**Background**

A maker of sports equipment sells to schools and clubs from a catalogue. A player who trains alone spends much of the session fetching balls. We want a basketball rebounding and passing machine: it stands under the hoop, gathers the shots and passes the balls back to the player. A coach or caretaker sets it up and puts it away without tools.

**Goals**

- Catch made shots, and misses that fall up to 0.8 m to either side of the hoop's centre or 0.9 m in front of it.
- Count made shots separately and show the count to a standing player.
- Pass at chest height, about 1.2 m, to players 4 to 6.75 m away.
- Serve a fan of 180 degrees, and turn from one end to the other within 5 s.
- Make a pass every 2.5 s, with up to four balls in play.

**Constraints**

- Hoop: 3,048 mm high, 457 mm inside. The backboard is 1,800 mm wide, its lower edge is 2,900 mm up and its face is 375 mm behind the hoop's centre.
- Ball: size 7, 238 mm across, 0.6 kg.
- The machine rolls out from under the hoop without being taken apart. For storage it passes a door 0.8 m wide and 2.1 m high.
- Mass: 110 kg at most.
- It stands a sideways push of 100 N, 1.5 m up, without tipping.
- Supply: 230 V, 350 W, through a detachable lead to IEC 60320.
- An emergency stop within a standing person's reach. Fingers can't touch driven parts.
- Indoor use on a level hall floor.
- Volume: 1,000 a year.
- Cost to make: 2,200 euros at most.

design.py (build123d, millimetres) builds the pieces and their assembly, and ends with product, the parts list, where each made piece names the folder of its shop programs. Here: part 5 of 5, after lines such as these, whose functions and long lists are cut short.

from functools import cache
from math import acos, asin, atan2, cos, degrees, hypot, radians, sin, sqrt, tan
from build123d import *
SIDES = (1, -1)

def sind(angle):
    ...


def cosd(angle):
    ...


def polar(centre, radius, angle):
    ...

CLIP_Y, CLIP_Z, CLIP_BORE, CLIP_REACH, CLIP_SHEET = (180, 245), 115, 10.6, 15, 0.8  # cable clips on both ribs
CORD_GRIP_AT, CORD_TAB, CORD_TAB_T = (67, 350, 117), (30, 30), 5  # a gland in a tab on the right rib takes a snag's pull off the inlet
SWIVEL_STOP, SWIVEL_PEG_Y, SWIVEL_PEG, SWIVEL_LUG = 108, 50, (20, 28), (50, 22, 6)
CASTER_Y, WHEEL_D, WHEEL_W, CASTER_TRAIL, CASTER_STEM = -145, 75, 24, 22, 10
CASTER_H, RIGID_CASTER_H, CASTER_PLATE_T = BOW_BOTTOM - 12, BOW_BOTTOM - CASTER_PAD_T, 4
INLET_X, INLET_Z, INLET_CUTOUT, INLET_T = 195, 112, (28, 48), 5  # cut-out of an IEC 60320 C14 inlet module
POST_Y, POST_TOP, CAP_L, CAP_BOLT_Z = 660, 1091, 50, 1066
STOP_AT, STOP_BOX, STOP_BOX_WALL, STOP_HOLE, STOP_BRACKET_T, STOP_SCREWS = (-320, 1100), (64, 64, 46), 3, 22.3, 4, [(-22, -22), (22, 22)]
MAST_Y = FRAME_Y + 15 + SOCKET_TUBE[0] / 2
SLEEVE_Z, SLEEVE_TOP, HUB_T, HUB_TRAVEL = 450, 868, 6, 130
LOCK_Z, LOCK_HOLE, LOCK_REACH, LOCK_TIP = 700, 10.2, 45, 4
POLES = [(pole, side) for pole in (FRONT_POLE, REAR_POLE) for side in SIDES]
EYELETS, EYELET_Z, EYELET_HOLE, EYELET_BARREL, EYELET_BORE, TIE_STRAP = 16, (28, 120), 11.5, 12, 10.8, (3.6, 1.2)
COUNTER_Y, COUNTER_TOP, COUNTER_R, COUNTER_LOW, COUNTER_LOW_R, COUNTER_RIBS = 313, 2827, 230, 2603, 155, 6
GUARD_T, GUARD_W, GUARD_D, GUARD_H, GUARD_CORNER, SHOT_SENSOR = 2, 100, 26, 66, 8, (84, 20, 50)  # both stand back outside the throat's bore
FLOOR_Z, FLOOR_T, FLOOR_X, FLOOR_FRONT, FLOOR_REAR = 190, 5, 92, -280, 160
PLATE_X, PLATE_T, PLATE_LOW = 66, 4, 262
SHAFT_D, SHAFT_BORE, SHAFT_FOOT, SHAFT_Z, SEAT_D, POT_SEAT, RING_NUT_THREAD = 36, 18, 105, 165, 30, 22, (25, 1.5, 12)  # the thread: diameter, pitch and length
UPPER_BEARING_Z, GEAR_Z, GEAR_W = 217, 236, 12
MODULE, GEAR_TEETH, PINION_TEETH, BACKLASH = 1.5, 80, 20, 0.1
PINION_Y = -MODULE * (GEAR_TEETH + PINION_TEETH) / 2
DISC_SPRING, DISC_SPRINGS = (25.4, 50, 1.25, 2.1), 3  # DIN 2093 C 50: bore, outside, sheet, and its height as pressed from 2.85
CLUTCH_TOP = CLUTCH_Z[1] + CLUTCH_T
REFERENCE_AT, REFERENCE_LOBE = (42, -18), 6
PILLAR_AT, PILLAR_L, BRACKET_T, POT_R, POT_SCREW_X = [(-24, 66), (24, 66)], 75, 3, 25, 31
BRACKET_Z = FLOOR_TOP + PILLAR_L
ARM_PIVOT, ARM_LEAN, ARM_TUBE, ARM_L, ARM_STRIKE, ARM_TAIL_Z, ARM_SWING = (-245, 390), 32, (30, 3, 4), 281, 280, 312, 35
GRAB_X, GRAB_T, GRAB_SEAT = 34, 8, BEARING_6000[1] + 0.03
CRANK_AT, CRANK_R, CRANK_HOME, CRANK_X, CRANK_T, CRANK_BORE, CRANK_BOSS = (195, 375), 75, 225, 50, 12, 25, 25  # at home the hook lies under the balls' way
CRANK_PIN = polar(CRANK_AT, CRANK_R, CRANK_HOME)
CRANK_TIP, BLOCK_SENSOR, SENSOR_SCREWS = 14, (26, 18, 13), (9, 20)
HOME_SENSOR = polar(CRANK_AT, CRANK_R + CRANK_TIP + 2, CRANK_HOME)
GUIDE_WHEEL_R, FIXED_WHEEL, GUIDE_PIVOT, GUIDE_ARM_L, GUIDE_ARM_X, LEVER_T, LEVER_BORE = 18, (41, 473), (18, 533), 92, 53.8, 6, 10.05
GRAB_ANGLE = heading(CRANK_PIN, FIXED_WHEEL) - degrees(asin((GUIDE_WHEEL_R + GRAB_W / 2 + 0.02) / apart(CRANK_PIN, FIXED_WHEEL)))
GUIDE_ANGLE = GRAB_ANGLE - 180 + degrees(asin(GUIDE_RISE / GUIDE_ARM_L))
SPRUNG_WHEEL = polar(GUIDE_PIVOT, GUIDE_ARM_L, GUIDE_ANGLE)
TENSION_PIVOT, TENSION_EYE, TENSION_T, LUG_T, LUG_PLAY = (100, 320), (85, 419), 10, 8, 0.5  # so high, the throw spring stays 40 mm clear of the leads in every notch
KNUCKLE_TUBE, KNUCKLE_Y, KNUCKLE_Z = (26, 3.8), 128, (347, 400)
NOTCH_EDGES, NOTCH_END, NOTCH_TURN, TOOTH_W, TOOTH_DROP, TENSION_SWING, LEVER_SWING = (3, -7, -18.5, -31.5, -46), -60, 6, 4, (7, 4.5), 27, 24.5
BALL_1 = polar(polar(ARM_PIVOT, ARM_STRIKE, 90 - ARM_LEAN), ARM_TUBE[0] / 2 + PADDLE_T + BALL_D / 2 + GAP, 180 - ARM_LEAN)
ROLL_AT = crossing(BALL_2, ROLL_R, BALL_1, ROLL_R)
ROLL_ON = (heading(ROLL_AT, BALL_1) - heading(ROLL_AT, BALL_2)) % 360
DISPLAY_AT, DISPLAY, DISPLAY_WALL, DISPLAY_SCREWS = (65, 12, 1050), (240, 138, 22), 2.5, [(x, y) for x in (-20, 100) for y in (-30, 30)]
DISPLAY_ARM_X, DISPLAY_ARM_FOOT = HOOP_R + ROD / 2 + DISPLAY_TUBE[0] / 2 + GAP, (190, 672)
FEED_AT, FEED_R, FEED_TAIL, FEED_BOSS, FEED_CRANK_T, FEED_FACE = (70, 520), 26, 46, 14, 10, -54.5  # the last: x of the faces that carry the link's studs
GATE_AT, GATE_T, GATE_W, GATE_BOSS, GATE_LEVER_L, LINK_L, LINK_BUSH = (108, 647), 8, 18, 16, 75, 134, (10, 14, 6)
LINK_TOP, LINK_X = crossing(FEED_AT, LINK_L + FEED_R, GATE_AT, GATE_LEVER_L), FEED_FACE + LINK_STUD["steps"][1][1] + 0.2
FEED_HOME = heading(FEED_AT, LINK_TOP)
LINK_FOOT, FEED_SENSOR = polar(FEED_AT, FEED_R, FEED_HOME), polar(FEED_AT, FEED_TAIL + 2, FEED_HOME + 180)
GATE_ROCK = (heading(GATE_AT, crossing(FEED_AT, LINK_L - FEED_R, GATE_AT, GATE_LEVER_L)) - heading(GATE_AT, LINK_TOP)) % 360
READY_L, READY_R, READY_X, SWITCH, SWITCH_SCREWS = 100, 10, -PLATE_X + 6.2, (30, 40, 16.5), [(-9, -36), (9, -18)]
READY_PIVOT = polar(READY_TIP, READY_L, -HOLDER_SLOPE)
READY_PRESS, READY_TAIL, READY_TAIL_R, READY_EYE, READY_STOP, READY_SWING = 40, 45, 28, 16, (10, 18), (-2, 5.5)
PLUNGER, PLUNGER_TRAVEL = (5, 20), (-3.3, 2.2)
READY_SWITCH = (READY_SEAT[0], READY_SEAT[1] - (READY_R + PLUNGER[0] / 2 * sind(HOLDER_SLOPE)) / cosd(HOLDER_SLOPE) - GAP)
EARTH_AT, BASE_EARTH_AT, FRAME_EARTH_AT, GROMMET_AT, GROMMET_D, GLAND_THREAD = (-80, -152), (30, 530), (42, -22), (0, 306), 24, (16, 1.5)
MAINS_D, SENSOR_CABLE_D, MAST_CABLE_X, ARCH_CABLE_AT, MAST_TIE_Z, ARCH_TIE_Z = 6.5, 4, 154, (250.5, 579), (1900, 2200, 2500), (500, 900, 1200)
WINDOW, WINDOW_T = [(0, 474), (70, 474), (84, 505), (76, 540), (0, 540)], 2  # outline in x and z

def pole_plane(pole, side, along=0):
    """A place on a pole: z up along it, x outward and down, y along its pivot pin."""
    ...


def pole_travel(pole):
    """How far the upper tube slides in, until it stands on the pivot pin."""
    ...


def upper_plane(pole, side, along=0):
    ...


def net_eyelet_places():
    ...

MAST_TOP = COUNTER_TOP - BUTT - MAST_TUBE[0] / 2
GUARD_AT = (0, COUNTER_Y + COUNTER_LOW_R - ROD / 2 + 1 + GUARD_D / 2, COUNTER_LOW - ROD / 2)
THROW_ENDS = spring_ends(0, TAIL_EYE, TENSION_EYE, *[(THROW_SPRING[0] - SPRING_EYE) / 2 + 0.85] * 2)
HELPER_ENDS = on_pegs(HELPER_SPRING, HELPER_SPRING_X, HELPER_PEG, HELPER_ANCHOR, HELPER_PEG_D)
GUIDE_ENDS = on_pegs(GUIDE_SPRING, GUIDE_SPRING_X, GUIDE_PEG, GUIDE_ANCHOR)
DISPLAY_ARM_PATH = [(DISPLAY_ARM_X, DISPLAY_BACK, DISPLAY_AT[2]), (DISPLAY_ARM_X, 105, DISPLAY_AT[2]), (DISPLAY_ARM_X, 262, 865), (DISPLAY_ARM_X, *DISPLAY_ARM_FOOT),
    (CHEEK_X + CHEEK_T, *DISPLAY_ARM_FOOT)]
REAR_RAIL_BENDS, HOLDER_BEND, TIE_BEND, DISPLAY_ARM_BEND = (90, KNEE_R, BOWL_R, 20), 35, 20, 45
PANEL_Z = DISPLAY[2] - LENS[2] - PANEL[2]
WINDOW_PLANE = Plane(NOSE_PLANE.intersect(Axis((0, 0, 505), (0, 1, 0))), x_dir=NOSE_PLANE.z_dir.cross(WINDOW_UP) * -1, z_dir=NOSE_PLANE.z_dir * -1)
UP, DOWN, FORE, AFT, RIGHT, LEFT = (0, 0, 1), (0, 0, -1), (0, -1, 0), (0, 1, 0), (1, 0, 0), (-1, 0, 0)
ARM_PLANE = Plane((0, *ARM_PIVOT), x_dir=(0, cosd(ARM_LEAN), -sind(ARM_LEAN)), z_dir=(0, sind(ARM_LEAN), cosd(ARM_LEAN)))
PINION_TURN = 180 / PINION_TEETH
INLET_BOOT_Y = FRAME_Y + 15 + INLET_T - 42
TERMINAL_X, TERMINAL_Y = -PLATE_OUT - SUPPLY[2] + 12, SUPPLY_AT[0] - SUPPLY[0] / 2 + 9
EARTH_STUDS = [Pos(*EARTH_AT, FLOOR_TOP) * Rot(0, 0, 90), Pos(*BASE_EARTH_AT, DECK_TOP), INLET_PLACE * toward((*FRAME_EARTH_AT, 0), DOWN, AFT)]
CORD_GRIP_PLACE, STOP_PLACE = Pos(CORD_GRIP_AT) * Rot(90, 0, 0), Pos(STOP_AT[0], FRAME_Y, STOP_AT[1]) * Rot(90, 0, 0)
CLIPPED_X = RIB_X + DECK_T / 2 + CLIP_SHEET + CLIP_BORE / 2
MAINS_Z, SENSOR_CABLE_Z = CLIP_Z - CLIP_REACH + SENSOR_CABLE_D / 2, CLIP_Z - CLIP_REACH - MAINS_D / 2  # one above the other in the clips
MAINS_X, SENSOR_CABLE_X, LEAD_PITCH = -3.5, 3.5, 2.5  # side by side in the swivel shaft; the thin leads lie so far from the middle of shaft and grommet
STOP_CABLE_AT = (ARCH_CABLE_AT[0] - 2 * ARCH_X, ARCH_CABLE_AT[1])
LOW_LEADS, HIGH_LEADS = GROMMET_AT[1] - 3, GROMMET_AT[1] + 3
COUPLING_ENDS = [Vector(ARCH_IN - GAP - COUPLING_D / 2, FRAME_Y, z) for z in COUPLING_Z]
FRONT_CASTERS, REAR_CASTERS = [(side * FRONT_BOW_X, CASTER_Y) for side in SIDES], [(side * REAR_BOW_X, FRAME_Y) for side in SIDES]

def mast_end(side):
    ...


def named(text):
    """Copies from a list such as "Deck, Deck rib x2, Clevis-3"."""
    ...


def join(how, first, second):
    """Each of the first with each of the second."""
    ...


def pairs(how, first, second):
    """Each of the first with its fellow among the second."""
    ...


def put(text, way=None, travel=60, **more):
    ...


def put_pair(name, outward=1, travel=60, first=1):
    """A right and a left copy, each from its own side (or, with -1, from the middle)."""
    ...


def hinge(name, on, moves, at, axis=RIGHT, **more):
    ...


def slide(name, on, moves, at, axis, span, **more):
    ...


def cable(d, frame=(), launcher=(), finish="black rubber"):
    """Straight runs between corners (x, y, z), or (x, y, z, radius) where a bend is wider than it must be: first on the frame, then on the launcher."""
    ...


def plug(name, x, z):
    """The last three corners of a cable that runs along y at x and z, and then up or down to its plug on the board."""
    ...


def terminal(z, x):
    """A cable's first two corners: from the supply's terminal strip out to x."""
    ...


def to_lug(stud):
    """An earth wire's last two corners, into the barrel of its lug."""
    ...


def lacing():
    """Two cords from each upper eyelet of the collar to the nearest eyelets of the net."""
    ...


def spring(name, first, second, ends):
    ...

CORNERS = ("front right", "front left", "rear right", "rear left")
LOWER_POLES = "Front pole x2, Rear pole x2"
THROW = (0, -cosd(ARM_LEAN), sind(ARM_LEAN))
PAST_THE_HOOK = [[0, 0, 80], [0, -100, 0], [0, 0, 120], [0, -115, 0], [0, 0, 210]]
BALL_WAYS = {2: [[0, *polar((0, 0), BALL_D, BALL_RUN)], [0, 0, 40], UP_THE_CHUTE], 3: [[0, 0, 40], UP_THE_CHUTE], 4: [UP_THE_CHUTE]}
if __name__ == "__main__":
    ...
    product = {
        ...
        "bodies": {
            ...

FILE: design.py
            **{f"{corner} pole": [tube] for corner, tube in zip(CORNERS, named(LOWER_POLES))},
            **{f"{corner} extension": named(f"Upper pole-{k}, Snap button-{k}, Pole tip-{k}, Eye bolt-{k}, Snap hook-{k}") for k, corner in enumerate(CORNERS, 1)},
            **{f"{corner} caster": named(f"Caster fork-{k}") for k, corner in enumerate(CORNERS[:2], 1)},
            **{f"{corner} wheel": [wheel] for corner, wheel in zip(CORNERS, named("Front wheel x2, Rear wheel x2"))},
        },
        # Frames are MIG welded in jigs; rods are TIG welded where they cross or butt. Standoffs are self-clinching.
        # Screws in tapped metal go in with thread locker, all but the earth screws. The cap bolt's lock nut is run up only until the play is gone.
        "joins": [
            *join("weld", "Deck", "Front bow, Rear bow, Deck rib x2, Swivel shaft, Swivel peg"),
            *join("weld", "Cord tab", "Deck rib-1"),
            *join("weld", "Deck rib x2", "Front bow, Rear bow"),
            *join("weld", "Shaft plate", "Deck rib x2, Swivel shaft"),
            *join("press", "Swivel shaft", "Shaft bush x2"),
            *join("weld", "Front bow", "Caster boss x2"),
            *join("weld", "Rear bow", "Frame spacer x2, Caster pad x2"),
            *pairs("press", "Round plug x4", "Front bow, Front bow, Rear bow, Rear bow"),
            *join("weld", "Cross tube", "Bolt sleeve x4, Stow peg x4, Arch, Arch gusset x2, Inlet bracket"),
            *join("weld", "Arch", "Arch gusset x2, Arch sleeve x4, Cross bar, Guide rail x2, Cord hook x2, Mast socket x2, Stop bracket"),
            *pairs("weld", "Guide plate x2", "Guide rail x2"),
            *join("weld", "Centre arm", "Cross bar, Strut"),
            *join("weld", "Strut", "Post cap, Strut handle"),
            *join("weld", "Strut handle", "Strut grip"),
            *join("press", "Cross tube", "Large plug x2"),
            *pairs("press", "Small plug x4", "Guide rail x2, Guide rail x2"),
            *join("press", "Centre arm", "Arm plug x2"),
            *join("press", "Centre post", "Post plug"),
            *join("weld", "Centre post", "Post foot, Post boss x2"),
            *join("weld", "Hub sleeve", "Hub plate, Hub bar x2, Sleeve boss x2, Hub handle, Weld nut x2"),
            *join("weld", "Hub plate", "Clevis x4"),
            *join("press", "Hub sleeve", "Sleeve liner x2"),
            *pairs("snap", "Pole pin ring x4, Mast pin ring x2", "Clevis x4, Mast socket x2"),
            *pairs("glue", "Pole tip x4", "Upper pole x4"),
            *pairs("snap", "Snap button x4", "Upper pole x4"),
            *join("linked", "Net", "Snap hook x4, Pole clip x2"),
            *join("tie", f"Collar tie x{EYELETS // 2}", "Feeder ring"),
            *[[f"Collar tie-{k + 1}", f"Eyelet-{2 * k + 1}", "tie"] for k in range(EYELETS // 2)],
            *join("crimp", "Net", f"Net eyelet x{EYELETS}"),
            *join("crimp", "Collar", f"Eyelet x{2 * EYELETS}"),
            *join("weld", "Feeder ring, Outlet ring", "Front rib x2, Side rib x2, Rear rib x2"),
            *join("weld", "Feeder arm x2", "Outlet ring, Feeder tie, Feeder angle"),
            *join("weld", "Feeder stay", "Feeder ring, Feeder tie"),
            *join("weld", "Counter ring, Counter throat", f"Counter rib x{COUNTER_RIBS}"),
            *join("weld", "Counter ring", "Mast, Left mast"),
            *pairs("press", "Mast plug x2", "Mast, Left mast"),
            *join("tie", "Mast-1", "Mast tie x3"),
            *join("tie", "Arch", "Arch tie x5"),
            *join("tie", "Arch, Counter coupling", "Coupling tie"),
            *join("weld", "Counter throat", "Sensor guard"),
            *pairs("weld", "Swivel lug x2", "Skid x2"),
            *join("weld", "Floor", "Skid x2, Upright x2, Stanchion x4, Tension lug x2"),
            *pairs("weld", "Upright tie x2, Upright tie x2", "Upright x2, Crank plate, Feed plate"),
            *pairs("weld", "Stanchion x4", "Top rail x2, Top rail x2"),
            *pairs("weld", "Rail sleeve x4", "Top rail x2, Top rail x2"),
            *join("weld", "Crank plate", "Stanchion-1, Stanchion-3, Top rail-1, Notch plate, Long stud-3, Wheel stud, Lever stud-1, Buffer lug"),
            *join("weld", "Feed plate", "Stanchion-2, Stanchion-4, Top rail-2, Notch plate, Long stud-4, Lever stud-2, Ready stop"),
            *pairs("weld", "Short stud x4, Long stud x2", "Top rail x2, Ramp cheek x2, Upright x2"),
            *join("press", "Crank plate", "Spring anchor, Standoff x6"),
            *join("press", "Tension lug-2", "Helper anchor"),
            *join("snap", "Crank plate", "Grommet"),
            *join("press", "Bearing housing", "Swivel outer ring x2"),
            *join("press", "Swivel shaft", "Potentiometer rotor"),
            *pairs("glue", "Clutch lining x2", "Clutch plate x2"),
            *join("weld", "Launch arm", "Arm hub, Arm crossbar, Tail lug, Roller boss, Strike paddle"),
            *join("weld", "Arm crossbar", "Tail lug, Bolt sleeve-5, Bolt sleeve-6"),
            *join("press", "Arm hub", "Arm bush x2"),
            *join("snap", "Arm pin", "Arm clip x2"),
            *join("snap", "Hinge pin", "Hinge clip x2"),
            *join("snap", "Gate pin", "Gate clip x2"),
            *pairs("snap", "Wheel clip x2, Lever clip x2, Link clip x2", "Wheel stud, Short wheel stud, Lever stud x2, Link stud x2"),
            *join("press", "Launch motor shaft", "Crank key"),
            *join("glue", "Grab arm", "Crank outer ring"),  # retaining compound
            *join("weld", "Guide arm", "Short wheel stud"),
            *join("press", "Guide arm", "Guide peg"),
            *join("weld", "Tensioner", "Knuckle"),
            *join("press", "Tensioner", "Helper peg"),
            *join("weld", "Lever post", "Distance lever"),
            *join("press", "Lever post", "Lever pin x2"),
            *join("press", "Distance lever", "Lever grip"),
            *pairs("weld", "Link stud x2", "Feed crank, Gate lever"),
            *join("press", "Gate link", "Link bush x2"),
            *join("weld", "Gate hub", "Gate, Gate lever"),
            *join("press", "Gate hub", "Gate bush x2"),
            *pairs("weld", "Ramp cheek x2, Ramp cheek x2", "Rear rail x2, Holder rail x2"),
            *join("weld", "Ramp hoop", "Rear rail x2, Front rail x2, Right rail, Left rail, Holder bow"),
            *join("weld", "Inlet ring", "Rear rail x2, Front rail x2, Right rail, Left rail"),
            *join("weld", "Ramp tie", "Rear rail x2"),
            *join("weld", "Holder bow", "Holder rail x2, Holder lip"),
            *join("weld", "Display arm", "Ramp cheek-1, Right rail, Display plate"),
            *pairs("press", "Cable bush x2", "Display case, Ramp cheek"),
            *join("glue", "Nose window", "Right shell, Warning lamp"),
            *join("rests", "Ball-4", "Front rail x2, Ball-3"),
        ],
        "joints": [
            hinge("swivel", "frame", "launcher", (0, 0, FLOOR_Z), UP, range=[-SWIVEL_STOP, SWIVEL_STOP]),
            hinge("pinion", "launcher", "pinion", (0, PINION_Y, GEAR_Z), UP),
            hinge("crank", "launcher", "crank", (CRANK_X, *CRANK_AT), LEFT),
            hinge("grab arm", "crank", "grab arm", (GRAB_X + GRAB_T / 2, *CRANK_PIN)),
            hinge("fixed wheel", "launcher", "fixed wheel", (GRAB_X, *FIXED_WHEEL)),
            hinge("guide arm", "launcher", "guide arm", (GUIDE_ARM_X, *GUIDE_PIVOT), range=[-4, -GUIDE_ANGLE]),
            hinge("sprung wheel", "guide arm", "sprung wheel", (GRAB_X, *SPRUNG_WHEEL)),
            hinge("launch arm", "launcher", "launch arm", (0, *ARM_PIVOT), LEFT, range=[0, ARM_SWING]),
            hinge("tensioner", "launcher", "tensioner", (0, *TENSION_PIVOT), LEFT, range=[0, TENSION_SWING], holds_by=["Distance lever-1", "Notch plate-1"]),
            hinge("distance lever", "tensioner", "distance lever", (0, KNUCKLE_Y, KNUCKLE_Z[0]), UP, range=[0, LEVER_SWING], after={"tensioner": TENSION_SWING},
                holds_by="hand"),
            # One turn of the feed crank lets one ball through.
            hinge("feed crank", "launcher", "feed crank", (FEED_FACE, *FEED_AT), after={"next ball": ROLL_ON}),
            hinge("gate link", "feed crank", "gate link", (LINK_X + LEVER_T / 2, *LINK_FOOT)),
            hinge("gate", "launcher", "gate", (0, *GATE_AT), range=[0, GATE_ROCK], after={"next ball": ROLL_ON}),

            hinge("ready lever", "launcher", "ready lever", (READY_X, *READY_PIVOT), LEFT, range=list(READY_SWING), holds_by="load"),
            slide("plunger", "launcher", "plunger", (SWITCH[2] / 2 - PLATE_X, *READY_SWITCH), UP, list(PLUNGER_TRAVEL)),
            # The ball rolls 47 mm back to the rear rails' ends as the arm is cocked, and leaves on a parabola, at about 6.5 to 9.5 m/s by the notch
            slide("pass", "launcher", "ball", (0, *BALL_1), THROW, [0, 1200], loose=True),
            hinge("next ball", "launcher", "next ball", (0, *ROLL_AT), slack=True, lifts_off=True),
            slide("lock pin", "hub", "lock pin", (0, POST_Y, LOCK_Z), RIGHT, [0, LOCK_REACH + 3], loose=True),
            slide("hub", "frame", "hub", (0, POST_Y, LOCK_Z), DOWN, [0, HUB_TRAVEL], holds_by="load",
                after={f"{corner} extension": pole_travel(pole) for corner, (pole, _) in zip(CORNERS, POLES)}),
            *[hinge(f"{corner} pole", "hub", f"{corner} pole", pole_plane(*pole).origin, pole_plane(*pole).y_dir, range=[-8, 0]) for corner, pole in zip(CORNERS, POLES)],
            *[slide(f"{corner} extension", f"{corner} pole", f"{corner} extension", upper_plane(*pole).origin, -pole_plane(*pole).z_dir, [0, pole_travel(pole[0])],
                holds_by=[f"Snap button-{k}", tube])
              for k, (corner, pole, tube) in enumerate(zip(CORNERS, POLES, named(LOWER_POLES)), 1)],
            *[hinge(f"{corner} caster", "frame", f"{corner} caster", (*at, CASTER_H - 10), UP) for corner, at in zip(CORNERS, FRONT_CASTERS)],
            *[hinge(f"{corner} wheel", f"{corner} caster", f"{corner} wheel", (x, y - CASTER_TRAIL, WHEEL_D / 2)) for corner, (x, y) in zip(CORNERS, FRONT_CASTERS)],
            *[hinge(f"{corner} wheel", "frame", f"{corner} wheel", (*at, WHEEL_D / 2)) for corner, at in zip(CORNERS[2:], REAR_CASTERS)],
        ],
        # Cocking stores 18 to 36 J and takes up to 33 N m. The crank can run backward, to let a cocked arm down after a stop or a power cut.
        "drives": [
            {"joint": "swivel", "by": ["Swivel motor-1", "Swivel motor shaft-1"], "rated": 14, "peak": 28, "speed": 40},
            {"joint": "crank", "by": ["Launch motor-1", "Launch motor shaft-1"], "rated": 36, "peak": 36, "speed": 240},
            {"joint": "feed crank", "by": ["Feed motor-1", "Feed motor shaft-1"], "rated": 2.5, "peak": 5, "speed": 300},
        ],
        "tools": [{"on": "Strike paddle-1", "at": [0, *BALL_1], "payload_kg": 0.6}],
        "stops": [
            *[{"joint": "swivel", "at": side * SWIVEL_STOP, "between": [f"Swivel lug-{k}", "Swivel peg-1"]} for k, side in enumerate(SIDES, 1)],
            {"joint": "guide arm", "at": -GUIDE_ANGLE, "between": ["Guide arm-1", "Guide buffer-1"]},
            *[{"joint": "ready lever", "at": turn, "between": ["Ready lever-1", "Ready stop-1"]} for turn in READY_SWING],
            {"joint": "launch arm", "at": 0, "between": ["Bumper-1", "Upright-1"]},
            *[{"joint": "tensioner", "at": turn, "between": ["Distance lever-1", "Notch plate-1"]} for turn in (0, TENSION_SWING)],
            *[{"joint": f"{corner} extension", "at": pole_travel(pole), "between": [f"Upper pole-{k}", f"Pole pin-{k}"]}
                for k, (corner, (pole, _)) in enumerate(zip(CORNERS, POLES), 1)],
        ],
        "couples": [{"follows": "pinion", "drive": "swivel", "ratio": GEAR_TEETH / PINION_TEETH, "between": ["Pinion-1", "Fixed gear-1"]}],
        "loops": [
            {"between": ["gate link", "gate"], "at": [LINK_X + LEVER_T / 2, *LINK_TOP], "axis": list(RIGHT)},
            {"between": ["grab arm", "launcher"], "type": "slot", "at": [GRAB_X + GRAB_T / 2, *FIXED_WHEEL], "axis": list(RIGHT), "along": [0, *polar((0, 0), 1, GRAB_ANGLE)]},
        ],
        "followers": [
            {"joint": "guide arm", "between": ["Guide wheel-2", "Grab arm-1"], "toward": -1},
            {"joint": "launch arm", "between": ["Grab roller-1", "Grab arm-1"], "toward": -1},
            {"joint": "plunger", "between": ["Ready plunger-1", "Ready lever-1"], "toward": 1},
            *[{"joint": f"{corner} pole", "between": [tube, f"Guide plate-{k % 2 + 1}"], "pushed": True} for k, (corner, tube) in enumerate(zip(CORNERS, named(LOWER_POLES)))],
        ],
        "slings": [["Net-1", f"{end} right extension", f"{end} left extension"] for end in ("front", "rear")],
        "bends": [[f"Snap button-{k}", tube] for k, tube in enumerate(named(LOWER_POLES), 1)],
        "springs": [
            spring("Throw spring", "launch arm", "tensioner", THROW_ENDS),
            spring("Helper spring", "tensioner", "launcher", HELPER_ENDS),
            spring("Guide spring", "guide arm", "launcher", GUIDE_ENDS),
        ],
        # Mains, 230 V 2 A: inlet with switch and 5 A fuse, a gland as cord grip, two clips, up the hollow shaft, through a gland to the supply. Upright frame, base and launcher each have an earth stud.
        # 24 V 14.6 A, 29 A peak: supply to the board's 20 A fuse. The board caps all loads together at 12 A. The drives get it through a 30 A relay, whose coil the stop button breaks.
        # Resettable fuses guard the thin leads: 3 A for the two small motors, 0.5 A for the sensors, 0.5 A for display and lamp, 0.3 A for the stop button.
        # 5 V 0.5 A: the board's converter, for its controller and the potentiometer.
        # Launch motor, capped at its rated 11 A: reversing MOSFET bridge with a current shunt, plug "launch". Feed and swivel motors, 1.2 A: a current-limited bridge each, plugs "feed" and "swivel".
        # The worms hold without brakes.
        # Inputs: plugs "counter" (shot sensor), "reference" and "angle" (swivel), "crank" and "gate" (home sensors), "ready" (ball switch). Outputs: "display" and "lamp".
        # The three leads in the swivel shaft are rated for torsion. The end stops let the mains lead twist 150 degrees a metre at most, between its two glands.
        # It hangs in a loop under the axis, over the pan. Above the shaft all three turn straight out to the side plates, away from the throw spring.
        "cables": [
            cable(MAINS_D, [(INLET_X, INLET_BOOT_Y, INLET_Z), (INLET_X, 520, INLET_Z), (150, 475, 94), (CORD_GRIP_AT[0], 445, 98), (CORD_GRIP_AT[0], 405, 98),
                *[(CORD_GRIP_AT[0], y, CORD_GRIP_AT[2]) for y in (380, 305)], (CLIPPED_X, 275, MAINS_Z), (CLIPPED_X, 155, MAINS_Z), (CLIPPED_X, 120, 70),
                (MAINS_X, 65, 35, 35), (MAINS_X, 0, 35, 35), (MAINS_X, 0, SHAFT_FOOT), (MAINS_X, 0, 270)],
                  [(MAINS_X, 0, HIGH_LEADS), (-45, *GROMMET_AT), (-120, *GROMMET_AT), (-120, TERMINAL_Y, GROMMET_AT[1]), *terminal(350, -120)[::-1]]),
            cable(3, [(INLET_X - 8, INLET_BOOT_Y, INLET_Z + 16), (INLET_X - 8, 545, INLET_Z + 16), *to_lug(EARTH_STUDS[1])], finish="#8fb522 rubber"),
            cable(3, [(INLET_X - 8, INLET_BOOT_Y, INLET_Z + 8), (INLET_X - 8, 550, INLET_Z + 8), (INLET_X - FRAME_EARTH_AT[0], 565, INLET_Z + 20), *to_lug(EARTH_STUDS[2])],
                finish="#8fb522 rubber"),
            cable(3, launcher=[*terminal(332, -108), (-108, -100, 250), *to_lug(EARTH_STUDS[0])], finish="#8fb522 rubber"),
            cable(7, launcher=[*terminal(410, -130), (-130, TERMINAL_Y, 226), (112, TERMINAL_Y, 226), *plug("supply", 112, 226)]),
            cable(SENSOR_CABLE_D, [*[(STOP_PLACE * Pos(0, -STOP_BOX[1] / 2 - out, STOP_BOX[2] / 2)).position for out in (16, 45)], (*STOP_CABLE_AT, 960), (*STOP_CABLE_AT, 220),
                (-235, 555, 160), (-235, 520, 84), (-158, 463, 80), (-CLIPPED_X, 380, CLIP_Z - CLIP_REACH), (-CLIPPED_X, 158, CLIP_Z - CLIP_REACH), (-CLIPPED_X, 125, 82),
                (SENSOR_CABLE_X, 55, 48, 25), (SENSOR_CABLE_X, LEAD_PITCH, 48, 25), (SENSOR_CABLE_X, LEAD_PITCH, SHAFT_FOOT), (SENSOR_CABLE_X, LEAD_PITCH, 270)],
                  [(SENSOR_CABLE_X, LEAD_PITCH, LOW_LEADS), (88, LEAD_PITCH, LOW_LEADS), (102, 16, LOW_LEADS), (102, 16, 345), *plug("stop", 102, 345)[1:]]),
            cable(7, launcher=[(107, 196, 460), *plug("launch", 107, 460)]),
            cable(4.5, launcher=[(-88, -27, FEED_AT[1]), (-88, -60, FEED_AT[1]), (-108, -70, 470), (-108, -70, 237), (-70, TERMINAL_Y, 237), (112, TERMINAL_Y, 237),
                *plug("feed", 112, 237)]),
            cable(4.5, launcher=[(97, PINION_Y, 213), (124, PINION_Y, 213), *plug("swivel", 124, 213)]),
            cable(SENSOR_CABLE_D, [(0, GUARD_AT[1] + SHOT_SENSOR[1] / 2, 2582), (0, 501, 2582), (0, 501, 2660), (0, 549, 2814), (85, 535, 2817), (160, 505, 2814), (171, 545, MAST_TOP),
                (MAST_CABLE_X, MAST_Y, MAST_TOP, 60), (MAST_CABLE_X, MAST_Y, 1750), (160, 638, 1715), (160, 638, 1620), COUPLING_ENDS[0] + (0, 0, 35),
                COUPLING_ENDS[0]]),
            cable(SENSOR_CABLE_D, [COUPLING_ENDS[1], COUPLING_ENDS[1] - (0, 0, 20), (*ARCH_CABLE_AT, 1380), (*ARCH_CABLE_AT, 200),
                (235, 555, 150), (235, 520, 84), (158, 463, 80), (CLIPPED_X, 380, SENSOR_CABLE_Z), (CLIPPED_X, 158, SENSOR_CABLE_Z), (CLIPPED_X + 6, 120, 64),
                (SENSOR_CABLE_X, 60, 33, 25), (SENSOR_CABLE_X, -LEAD_PITCH, 33, 35), (SENSOR_CABLE_X, -LEAD_PITCH, SHAFT_FOOT), (SENSOR_CABLE_X, -LEAD_PITCH, 270)],
                  [(SENSOR_CABLE_X, -LEAD_PITCH, LOW_LEADS), (93, -LEAD_PITCH, LOW_LEADS), *plug("counter", 93, LOW_LEADS)]),
            cable(3, launcher=[(*REFERENCE_AT, CLUTCH_TOP + 33.5), (*REFERENCE_AT, HIGH_LEADS), (50, -LEAD_PITCH, HIGH_LEADS), (98, -LEAD_PITCH, HIGH_LEADS),
                *plug("reference", 98, HIGH_LEADS)]),
            cable(3, launcher=[(0, POT_R, BRACKET_Z + 9), (0, 44, BRACKET_Z + 9), (45, 30, HIGH_LEADS), (52, LEAD_PITCH, HIGH_LEADS), (103, LEAD_PITCH, HIGH_LEADS),
                *plug("angle", 103, HIGH_LEADS)]),
            cable(3, launcher=[*[(-58, *polar(FEED_SENSOR, BLOCK_SENSOR[0] + out, FEED_HOME + 180)) for out in (0, 20)], (-56, TERMINAL_Y, 428), (-56, TERMINAL_Y, 244),
                (112, TERMINAL_Y, 244), *plug("gate", 112, 244)]),
            cable(3, launcher=[(-58, READY_SWITCH[0], READY_SWITCH[1] - 48), (-58, READY_SWITCH[0], 470), (-48, TERMINAL_Y, 420), (-48, TERMINAL_Y, 250), (112, TERMINAL_Y, 250),
                *plug("ready", 112, 250)]),
            cable(3, launcher=[*[(61, *polar(HOME_SENSOR, BLOCK_SENSOR[0] + out, CRANK_HOME)) for out in (0, 20)], (61, -35, 455), *plug("crank", 100, 455)]),
            cable(4.5, launcher=[(DISPLAY_ARM_X, DISPLAY_AT[1] - PANEL_Z, DISPLAY_AT[2]), *[(*corner, DISPLAY_ARM_BEND) for corner in DISPLAY_ARM_PATH[1:-1]],
                (76, *DISPLAY_ARM_FOOT), (76, 190, 605), (76, 40, 605), (110, 40, 605), *plug("display", 110, 540)]),
            cable(3, launcher=[*[WINDOW_PLANE.from_local_coords((40, 0, WINDOW_T + out)) for out in (8, 30)], (104, -230, 470), *plug("lamp", 104, 470)]),
            *lacing(),
        ],
        "order": [
            put("Deck"), put("Front bow, Rear bow", DOWN), put("Deck rib x2", DOWN), put("Shaft plate", DOWN), put("Swivel shaft", UP, 80), put("Swivel peg", UP, 30), put("Cord tab", RIGHT),
            put("Frame spacer x2", UP), put("Caster boss x2, Caster pad x2", DOWN),
            put("Rigid fork-1, Rear wheel-1", DOWN), put("Rigid fork-2, Rear wheel-2", DOWN), put("Caster screw x8", DOWN, 20),
            put("Shaft bush-1", DOWN, 20), put("Cable gland-2", FORE, 20), put("Cable clip x2", RIGHT, 30), put("Clip screw x2", RIGHT, 20),
            put("Cable clip-3, Cable clip-4", LEFT, 30), put("Clip screw-3, Clip screw-4", LEFT, 20),
            put("Round plug x2", FORE), put("Round plug-3, Round plug-4", AFT), put("Earth lock washer-2", UP, 20), put("Earth lug-2", UP, 20), put("Earth screw-2", UP, 20),
            put("Caster stem-1, Caster fork-1, Front wheel-1", DOWN), put("Caster stem-2, Caster fork-2, Front wheel-2", DOWN),
            {"group": "launcher", "steps": [
                put("Floor"), put("Skid x2", DOWN), put("Swivel lug x2", DOWN), put("Upright x2, Tension lug x2, Stanchion x4", UP), put("Top rail x2", UP), *put_pair("Rail sleeve"),
                *put_pair("Rail sleeve", first=3),
                {"group": "crank plate", "steps": [put("Crank plate"), put("Wheel stud, Lever stud-1", LEFT)]},
                put("@crank plate", path=[[-10, 0, 0], [0, 0, 320]]),
                {"group": "feed plate", "steps": [put("Feed plate"), put("Lever stud-2, Ready stop", RIGHT)]}, put("@feed plate", path=[[45, 0, 0], [0, 0, 320]]),
                put("Notch plate", AFT), put("Buffer lug", UP, 20), put("Upright tie x2", FORE, 140), *put_pair("Short stud"), *put_pair("Long stud"), *put_pair("Long stud", first=3),
                put("Spring anchor", RIGHT), put("Helper anchor", LEFT, 12), put("Standoff x6", LEFT, 20), put("Grommet", RIGHT), put("Cable gland", LEFT),
                {"group": "swivel bearing", "steps": [put("Bearing housing"), put("Swivel outer ring-1, Swivel inner ring-1", DOWN), put("Bearing spacer", UP, 80),
                    put("Swivel outer ring-2, Swivel inner ring-2", UP)]},
                put("@swivel bearing", path=[[0, 0, 50], [0, -110, 0], [0, 0, 100]]), put("Housing bolt x4", UP, 30), put("Housing nut x4", DOWN, 30),
                put("Swivel motor, Swivel motor shaft", RIGHT, 150), put("Swivel motor screw x4", UP, 45), put("Earth lock washer", UP, 20), put("Earth lug", UP, 20),
                put("Earth screw", UP, 20), put("Power supply", LEFT), put("Supply screw x4", RIGHT, 15),
                *put_pair("Home sensor", -1, 20), put("Sensor screw x2", LEFT, 25), put("Sensor screw-3, Sensor screw-4", RIGHT, 25),
                put("Launch motor, Launch motor shaft", RIGHT), put("Launch motor screw x4", LEFT, 25), put("Crank key", (0, *polar((0, 0), 1, CRANK_HOME)), 15),
                put("Crank", LEFT, 20), put("Crank washer", LEFT, 20), put("Crank screw", LEFT, 25),
                {"group": "guide arm", "steps": [put("Guide arm"), put("Short wheel stud", LEFT), put("Guide peg", LEFT), put("Guide wheel-2", LEFT), put("Wheel clip-2", UP, 20)]},
                put("Guide buffer", DOWN, 15), put("@guide arm", LEFT, 25), put("Lever clip-1", UP, 20), put("Guide spring", LEFT, 25), put("Guide wheel-1", LEFT, 25), put("Wheel clip-1", UP, 20),
                {"group": "grab arm", "steps": [put("Grab arm"), put("Crank outer ring, Crank inner ring", LEFT)]},
                put("Crank spacer", LEFT, 20), put("@grab arm", LEFT, 30), put("Crank shim", LEFT, 20), put("Crank pin", LEFT, 40),
                {"group": "distance lever", "steps": [put("Lever post"), put("Distance lever", AFT)]},
                {"group": "tensioner", "steps": [put("Tensioner"), put("Knuckle", AFT), put("Helper peg", LEFT), put("@distance lever", UP, 80), put("Lever pin x2", LEFT, 30)]},
                put("@tensioner", path=[[0, -156, 0], [0, 0, 400]]), put("Hinge pin", path=[[-33, 0, 0], [0, -60, 0], [0, 0, 330]]), put("Hinge clip x2", UP, 20), put("Lever grip", AFT, 90),
            ]},
            put("@launcher", UP, 130), put("Clutch shim", UP, 70),
            *[{"group": f"clutch plate {k}", "steps": [put(f"Clutch plate-{k}"), put(f"Clutch lining-{k}", way, 20)]} for k, way in ((1, UP), (2, DOWN))],
            *[put(name, path=PAST_THE_HOOK) for name in ("@clutch plate 1", "Fixed gear", "@clutch plate 2", *named(f"Disc spring x{DISC_SPRINGS}"))],
            put("Ring nut", UP, 60), put("Pinion", UP, 60), put("Pinion screw", (sind(PINION_TURN), -cosd(PINION_TURN), 0), 15),
            put("Pillar x2", UP, 30), put("Pot bracket", path=[[0, 0, 50], [0, -120, 0], [0, 0, 330]]), put("Bracket screw x2", UP, 20),
            put("Potentiometer, Potentiometer rotor", path=PAST_THE_HOOK), put("Pot screw x2", UP, 20), put("Shaft bush-2", UP, 20),
            *[put(name, path=[[0, 0, 50], [-REFERENCE_AT[0], 0, 0], [0, 0, 300]]) for name in ("Reference sensor", "Sensor nut")],
            put("Feed motor, Feed motor shaft", LEFT), put("Feed motor screw x4", LEFT),
            {"group": "feed crank", "steps": [put("Feed crank"), put("Link stud-1", RIGHT, 20), put("Feed crank screw", (0, *polar((0, 0), 1, FEED_HOME + 90)), 20)]},
            put("@feed crank", RIGHT, 30),
            put("Ready switch, Ready plunger", RIGHT, 20), put("Switch screw x2", RIGHT, 25), put("Ready lever", RIGHT, 20), put("Lever clip-2", UP, 20),
            put("Control board", RIGHT), put("Board screw x6", RIGHT, 20),
            put("Helper spring", AFT, 30), put("Throw spring", THROW_ENDS[0] - THROW_ENDS[1], 100),
            {"group": "launch arm", "steps": [
                put("Launch arm"), put("Arm hub", RIGHT), put("Arm crossbar", DOWN), put("Roller boss", AFT), put("Tail lug", (0, 1, -1)), put("Strike paddle", ARM_PLANE.z_dir),
                put("Bolt sleeve-5, Bolt sleeve-6", FORE), *put_pair("Arm bush"), put("Bumper x2", AFT), put("Bumper screw x2", FORE), put("Grab roller", RIGHT), put("Roller screw", RIGHT),
            ]},
            put("@launch arm", FORE, 300), put("Arm pin", RIGHT, 140), put("Arm clip x2", UP, 20), put("Crank guard", path=[[0, -6, 0], [0, 0, 420]]),
            put("Crank guard screw x2", UP, 20),
            {"group": "gate", "steps": [put("Gate hub"), put("Gate", RIGHT, 110), put("Gate lever", LEFT), put("Link stud-2", RIGHT, 20), *put_pair("Gate bush", travel=20)]},
            {"group": "ramp", "steps": [
                put("Ramp tie"), put("Rear rail x2", UP), *put_pair("Ramp cheek"), put("Ramp hoop", UP), put("Front rail x2, Right rail, Left rail", AFT, 20),
                put("Inlet ring", UP),
                *put_pair("Holder rail", -1, 30), put("Holder bow", FORE), put("Holder lip", FORE), put("Display arm", RIGHT), put("Display plate", FORE), *put_pair("Short stud", first=3),
                put("Cable bush-2", LEFT, 20), put("@gate", DOWN, 200), put("Gate pin", LEFT, 210), put("Gate clip x2", UP, 20),
            ]},
            put("@ramp", UP, 250), *[put(f"Cheek shim-{k}, Cheek shim-{k + 2}", path=[[0, 0, -22], [side * 70, 0, 0]]) for k, side in enumerate(SIDES, 1)],
            put("Cheek bolt-1, Cheek bolt-3", RIGHT), put("Cheek bolt-2, Cheek bolt-4", LEFT),
            {"group": "gate link", "steps": [put("Gate link"), put("Link bush x2", RIGHT, 20)]}, put("@gate link", path=[[20, 0, 0], [0, -70, 0], [0, 0, 950]]), put("Link clip x2", UP, 20),
            {"group": "display", "steps": [put("Display case"), put("Cable bush", FORE), put("Display panel", FORE)]}, put("@display", FORE), put("Display screw x4", AFT, 25), put("Display knob", LEFT, 20),
            {"group": "right shell", "steps": [put("Right shell"), put("Nose window", AFT), put("Warning lamp", AFT)]}, put("@right shell", RIGHT, 300),
            put("Left shell", LEFT, 250),
            put("Shell screw-1, Shell screw-3, Shell screw-5, Shell screw-7", RIGHT, 80), put("Shell screw-2, Shell screw-4, Shell screw-6, Shell screw-8", LEFT, 80),
            put("Seam screw x4", RIGHT, 160), put("Seam nut x4", LEFT, 160),
            *[put(f"Ball-{k}", path=way) for k, way in BALL_WAYS.items()], put("Ball-1", THROW, 300),
            {"group": "hub", "steps": [put("Hub sleeve"), put("Hub plate", UP), put("Clevis x4", UP), *put_pair("Hub bar"), *put_pair("Sleeve boss"), put("Hub handle", AFT),
                put("Weld nut x2", RIGHT, 20), put("Sleeve liner-1", UP), put("Sleeve liner-2", DOWN)]},
            {"group": "post", "steps": [
                put("Post foot"), put("Centre post", UP), *put_pair("Post boss"), put("@hub", UP, 850), put("Post plug", UP, 20), put("Lock pin", RIGHT),
                put("Lock pin ring", in_place="opened"),
                {"group": "lower glide", "steps": [put("Glide screw-1"), put("Glide nut-1", LEFT, 25)]}, put("@lower glide", RIGHT, 15),
                {"group": "upper glide", "steps": [put("Glide screw-2"), put("Glide nut-2", LEFT, 25)]}, put("@upper glide", RIGHT, 15),
                put("Gas cylinder-1, Gas rod-1", RIGHT),
                put("Gas cylinder-2, Gas rod-2", LEFT),
                *put_pair("Gas screw"), *put_pair("Gas screw", first=3),
            ]},
            put("@post", AFT, 120),
            {"group": "upright frame", "steps": [
                put("Cross tube"), put("Bolt sleeve x4, Stow peg x4", UP), put("Arch", UP), put("Arch gusset x2", AFT, 30), put("Arch sleeve x4", UP), put("Cross bar", AFT), *put_pair("Guide rail"),
                *put_pair("Guide plate", travel=120), put("Centre arm", DOWN),
                put("Strut", DOWN), put("Post cap", AFT),
                put("Strut handle", RIGHT), put("Strut grip", RIGHT, 80), put("Cord hook x2", RIGHT), put("Mast socket x2, Inlet bracket", AFT), put("Stop bracket", LEFT),
                *put_pair("Large plug"), put("Small plug x2", FORE), put("Small plug-3, Small plug-4", AFT), put("Arm plug-1", FORE), put("Arm plug-2", AFT),
                put("Power inlet", AFT), put("Inlet screw x2", AFT), put("Stop box, Stop button", FORE), put("Stop screw x2", AFT, 20),
                put("Earth lock washer-3", FORE, 20), put("Earth lug-3", FORE, 20), put("Earth screw-3", FORE, 20),
            ]},
            put("@upright frame", path=[[0, 0, 55], [0, 20, 0]]), put("Frame bolt x2", UP, 80), put("Frame nut x2", DOWN), put("Cap bolt", RIGHT), put("Cap nut", LEFT),
            put("Bow bolt x2", UP, 80),
            put("Lead pan", DOWN), put("Pan screw x4", DOWN, 20),
            *[step for k, (pole, tube) in enumerate(zip(POLES, named(LOWER_POLES)), 1) for step in (
                put(tube, pole_plane(*pole).z_dir, 650), put(f"Pole pin-{k}, Pole pin ring-{k}", pole_plane(*pole).y_dir * pole[1], 50))],
            {"group": "feeder", "steps": [
                put("Outlet ring"), put("Feeder arm x2", UP), put("Feeder tie", DOWN), put("Feeder angle", AFT), put("Front rib x2, Side rib x2, Rear rib x2, Feeder stay", UP),
                put("Feeder ring", UP),
            ]},
            put("@feeder", UP), put("Feeder bolt x4", UP), put("Feeder nut x4", DOWN, 30),
            {"group": "collar", "steps": [put("Collar"), *[put(f"Eyelet-{k}, Eyelet-{k + EYELETS}", (*polar((0, 0), 1, 45 + 360 * (k - 0.5) / EYELETS), 0), 15)
                for k in range(1, EYELETS + 1)]]},
            put("@collar", UP, 40), put(f"Collar tie x{EYELETS // 2}", in_place="tied"),
            {"group": "counter", "steps": [put("Counter throat"), put(f"Counter rib x{COUNTER_RIBS}", UP), put("Counter ring", UP), put("Mast, Left mast", AFT), put("Sensor guard", DOWN),
                *[put(f"Mast plug-{k}", Plane(mast_end(side)).z_dir, 20) for k, side in enumerate(SIDES, 1)], put("Shot sensor", DOWN, 80), put("Guard screw x2", UP, 20)]},
            put("@counter", UP, 80), put("Mast pin-1, Mast pin ring-1", RIGHT), put("Mast pin-2, Mast pin ring-2", LEFT), put("Counter coupling", LEFT),
            put("Mast tie x3", in_place="tied"), put("Arch tie x5, Coupling tie", in_place="tied"),
            *[step for k, pole in enumerate(POLES, 1) for axis in [pole_plane(*pole).z_dir] for step in (
                {"group": f"extension {k}", "steps": [put(f"Upper pole-{k}"), put(f"Snap button-{k}", -axis), put(f"Pole tip-{k}", axis),
                    put(f"Eye bolt-{k}, Snap hook-{k}", axis)]},
                put(f"@extension {k}", axis, 420))],
            put("Pole clip x2", in_place="opened"), put("Net", in_place="tied"),
            *[put(f"Net eyelet-{k}", Plane(place).z_dir, 6) for k, place in enumerate(net_eyelet_places(), 1)],
        ],
        "show": [
            {"move": {"swivel": -55}, "seconds": 1.4},
            {"move": {"crank": 197}, "seconds": 0.9, "steady": True},
            {"move": {"crank": 245, "pass": 1200}, "seconds": 0.4, "steady": True},
            {"move": {"crank": 360, "feed crank": 72}, "seconds": 0.5, "steady": True},
            {"move": {"feed crank": 270, "next ball": ROLL_ON}, "seconds": 0.7, "steady": True},
            {"move": {"feed crank": 360}, "seconds": 0.3, "steady": True},
            {"move": {"swivel": 35}, "seconds": 2.3},
        ],
        "spec": {"grams": 96000, "volts": 230, "watts": 350},
    }
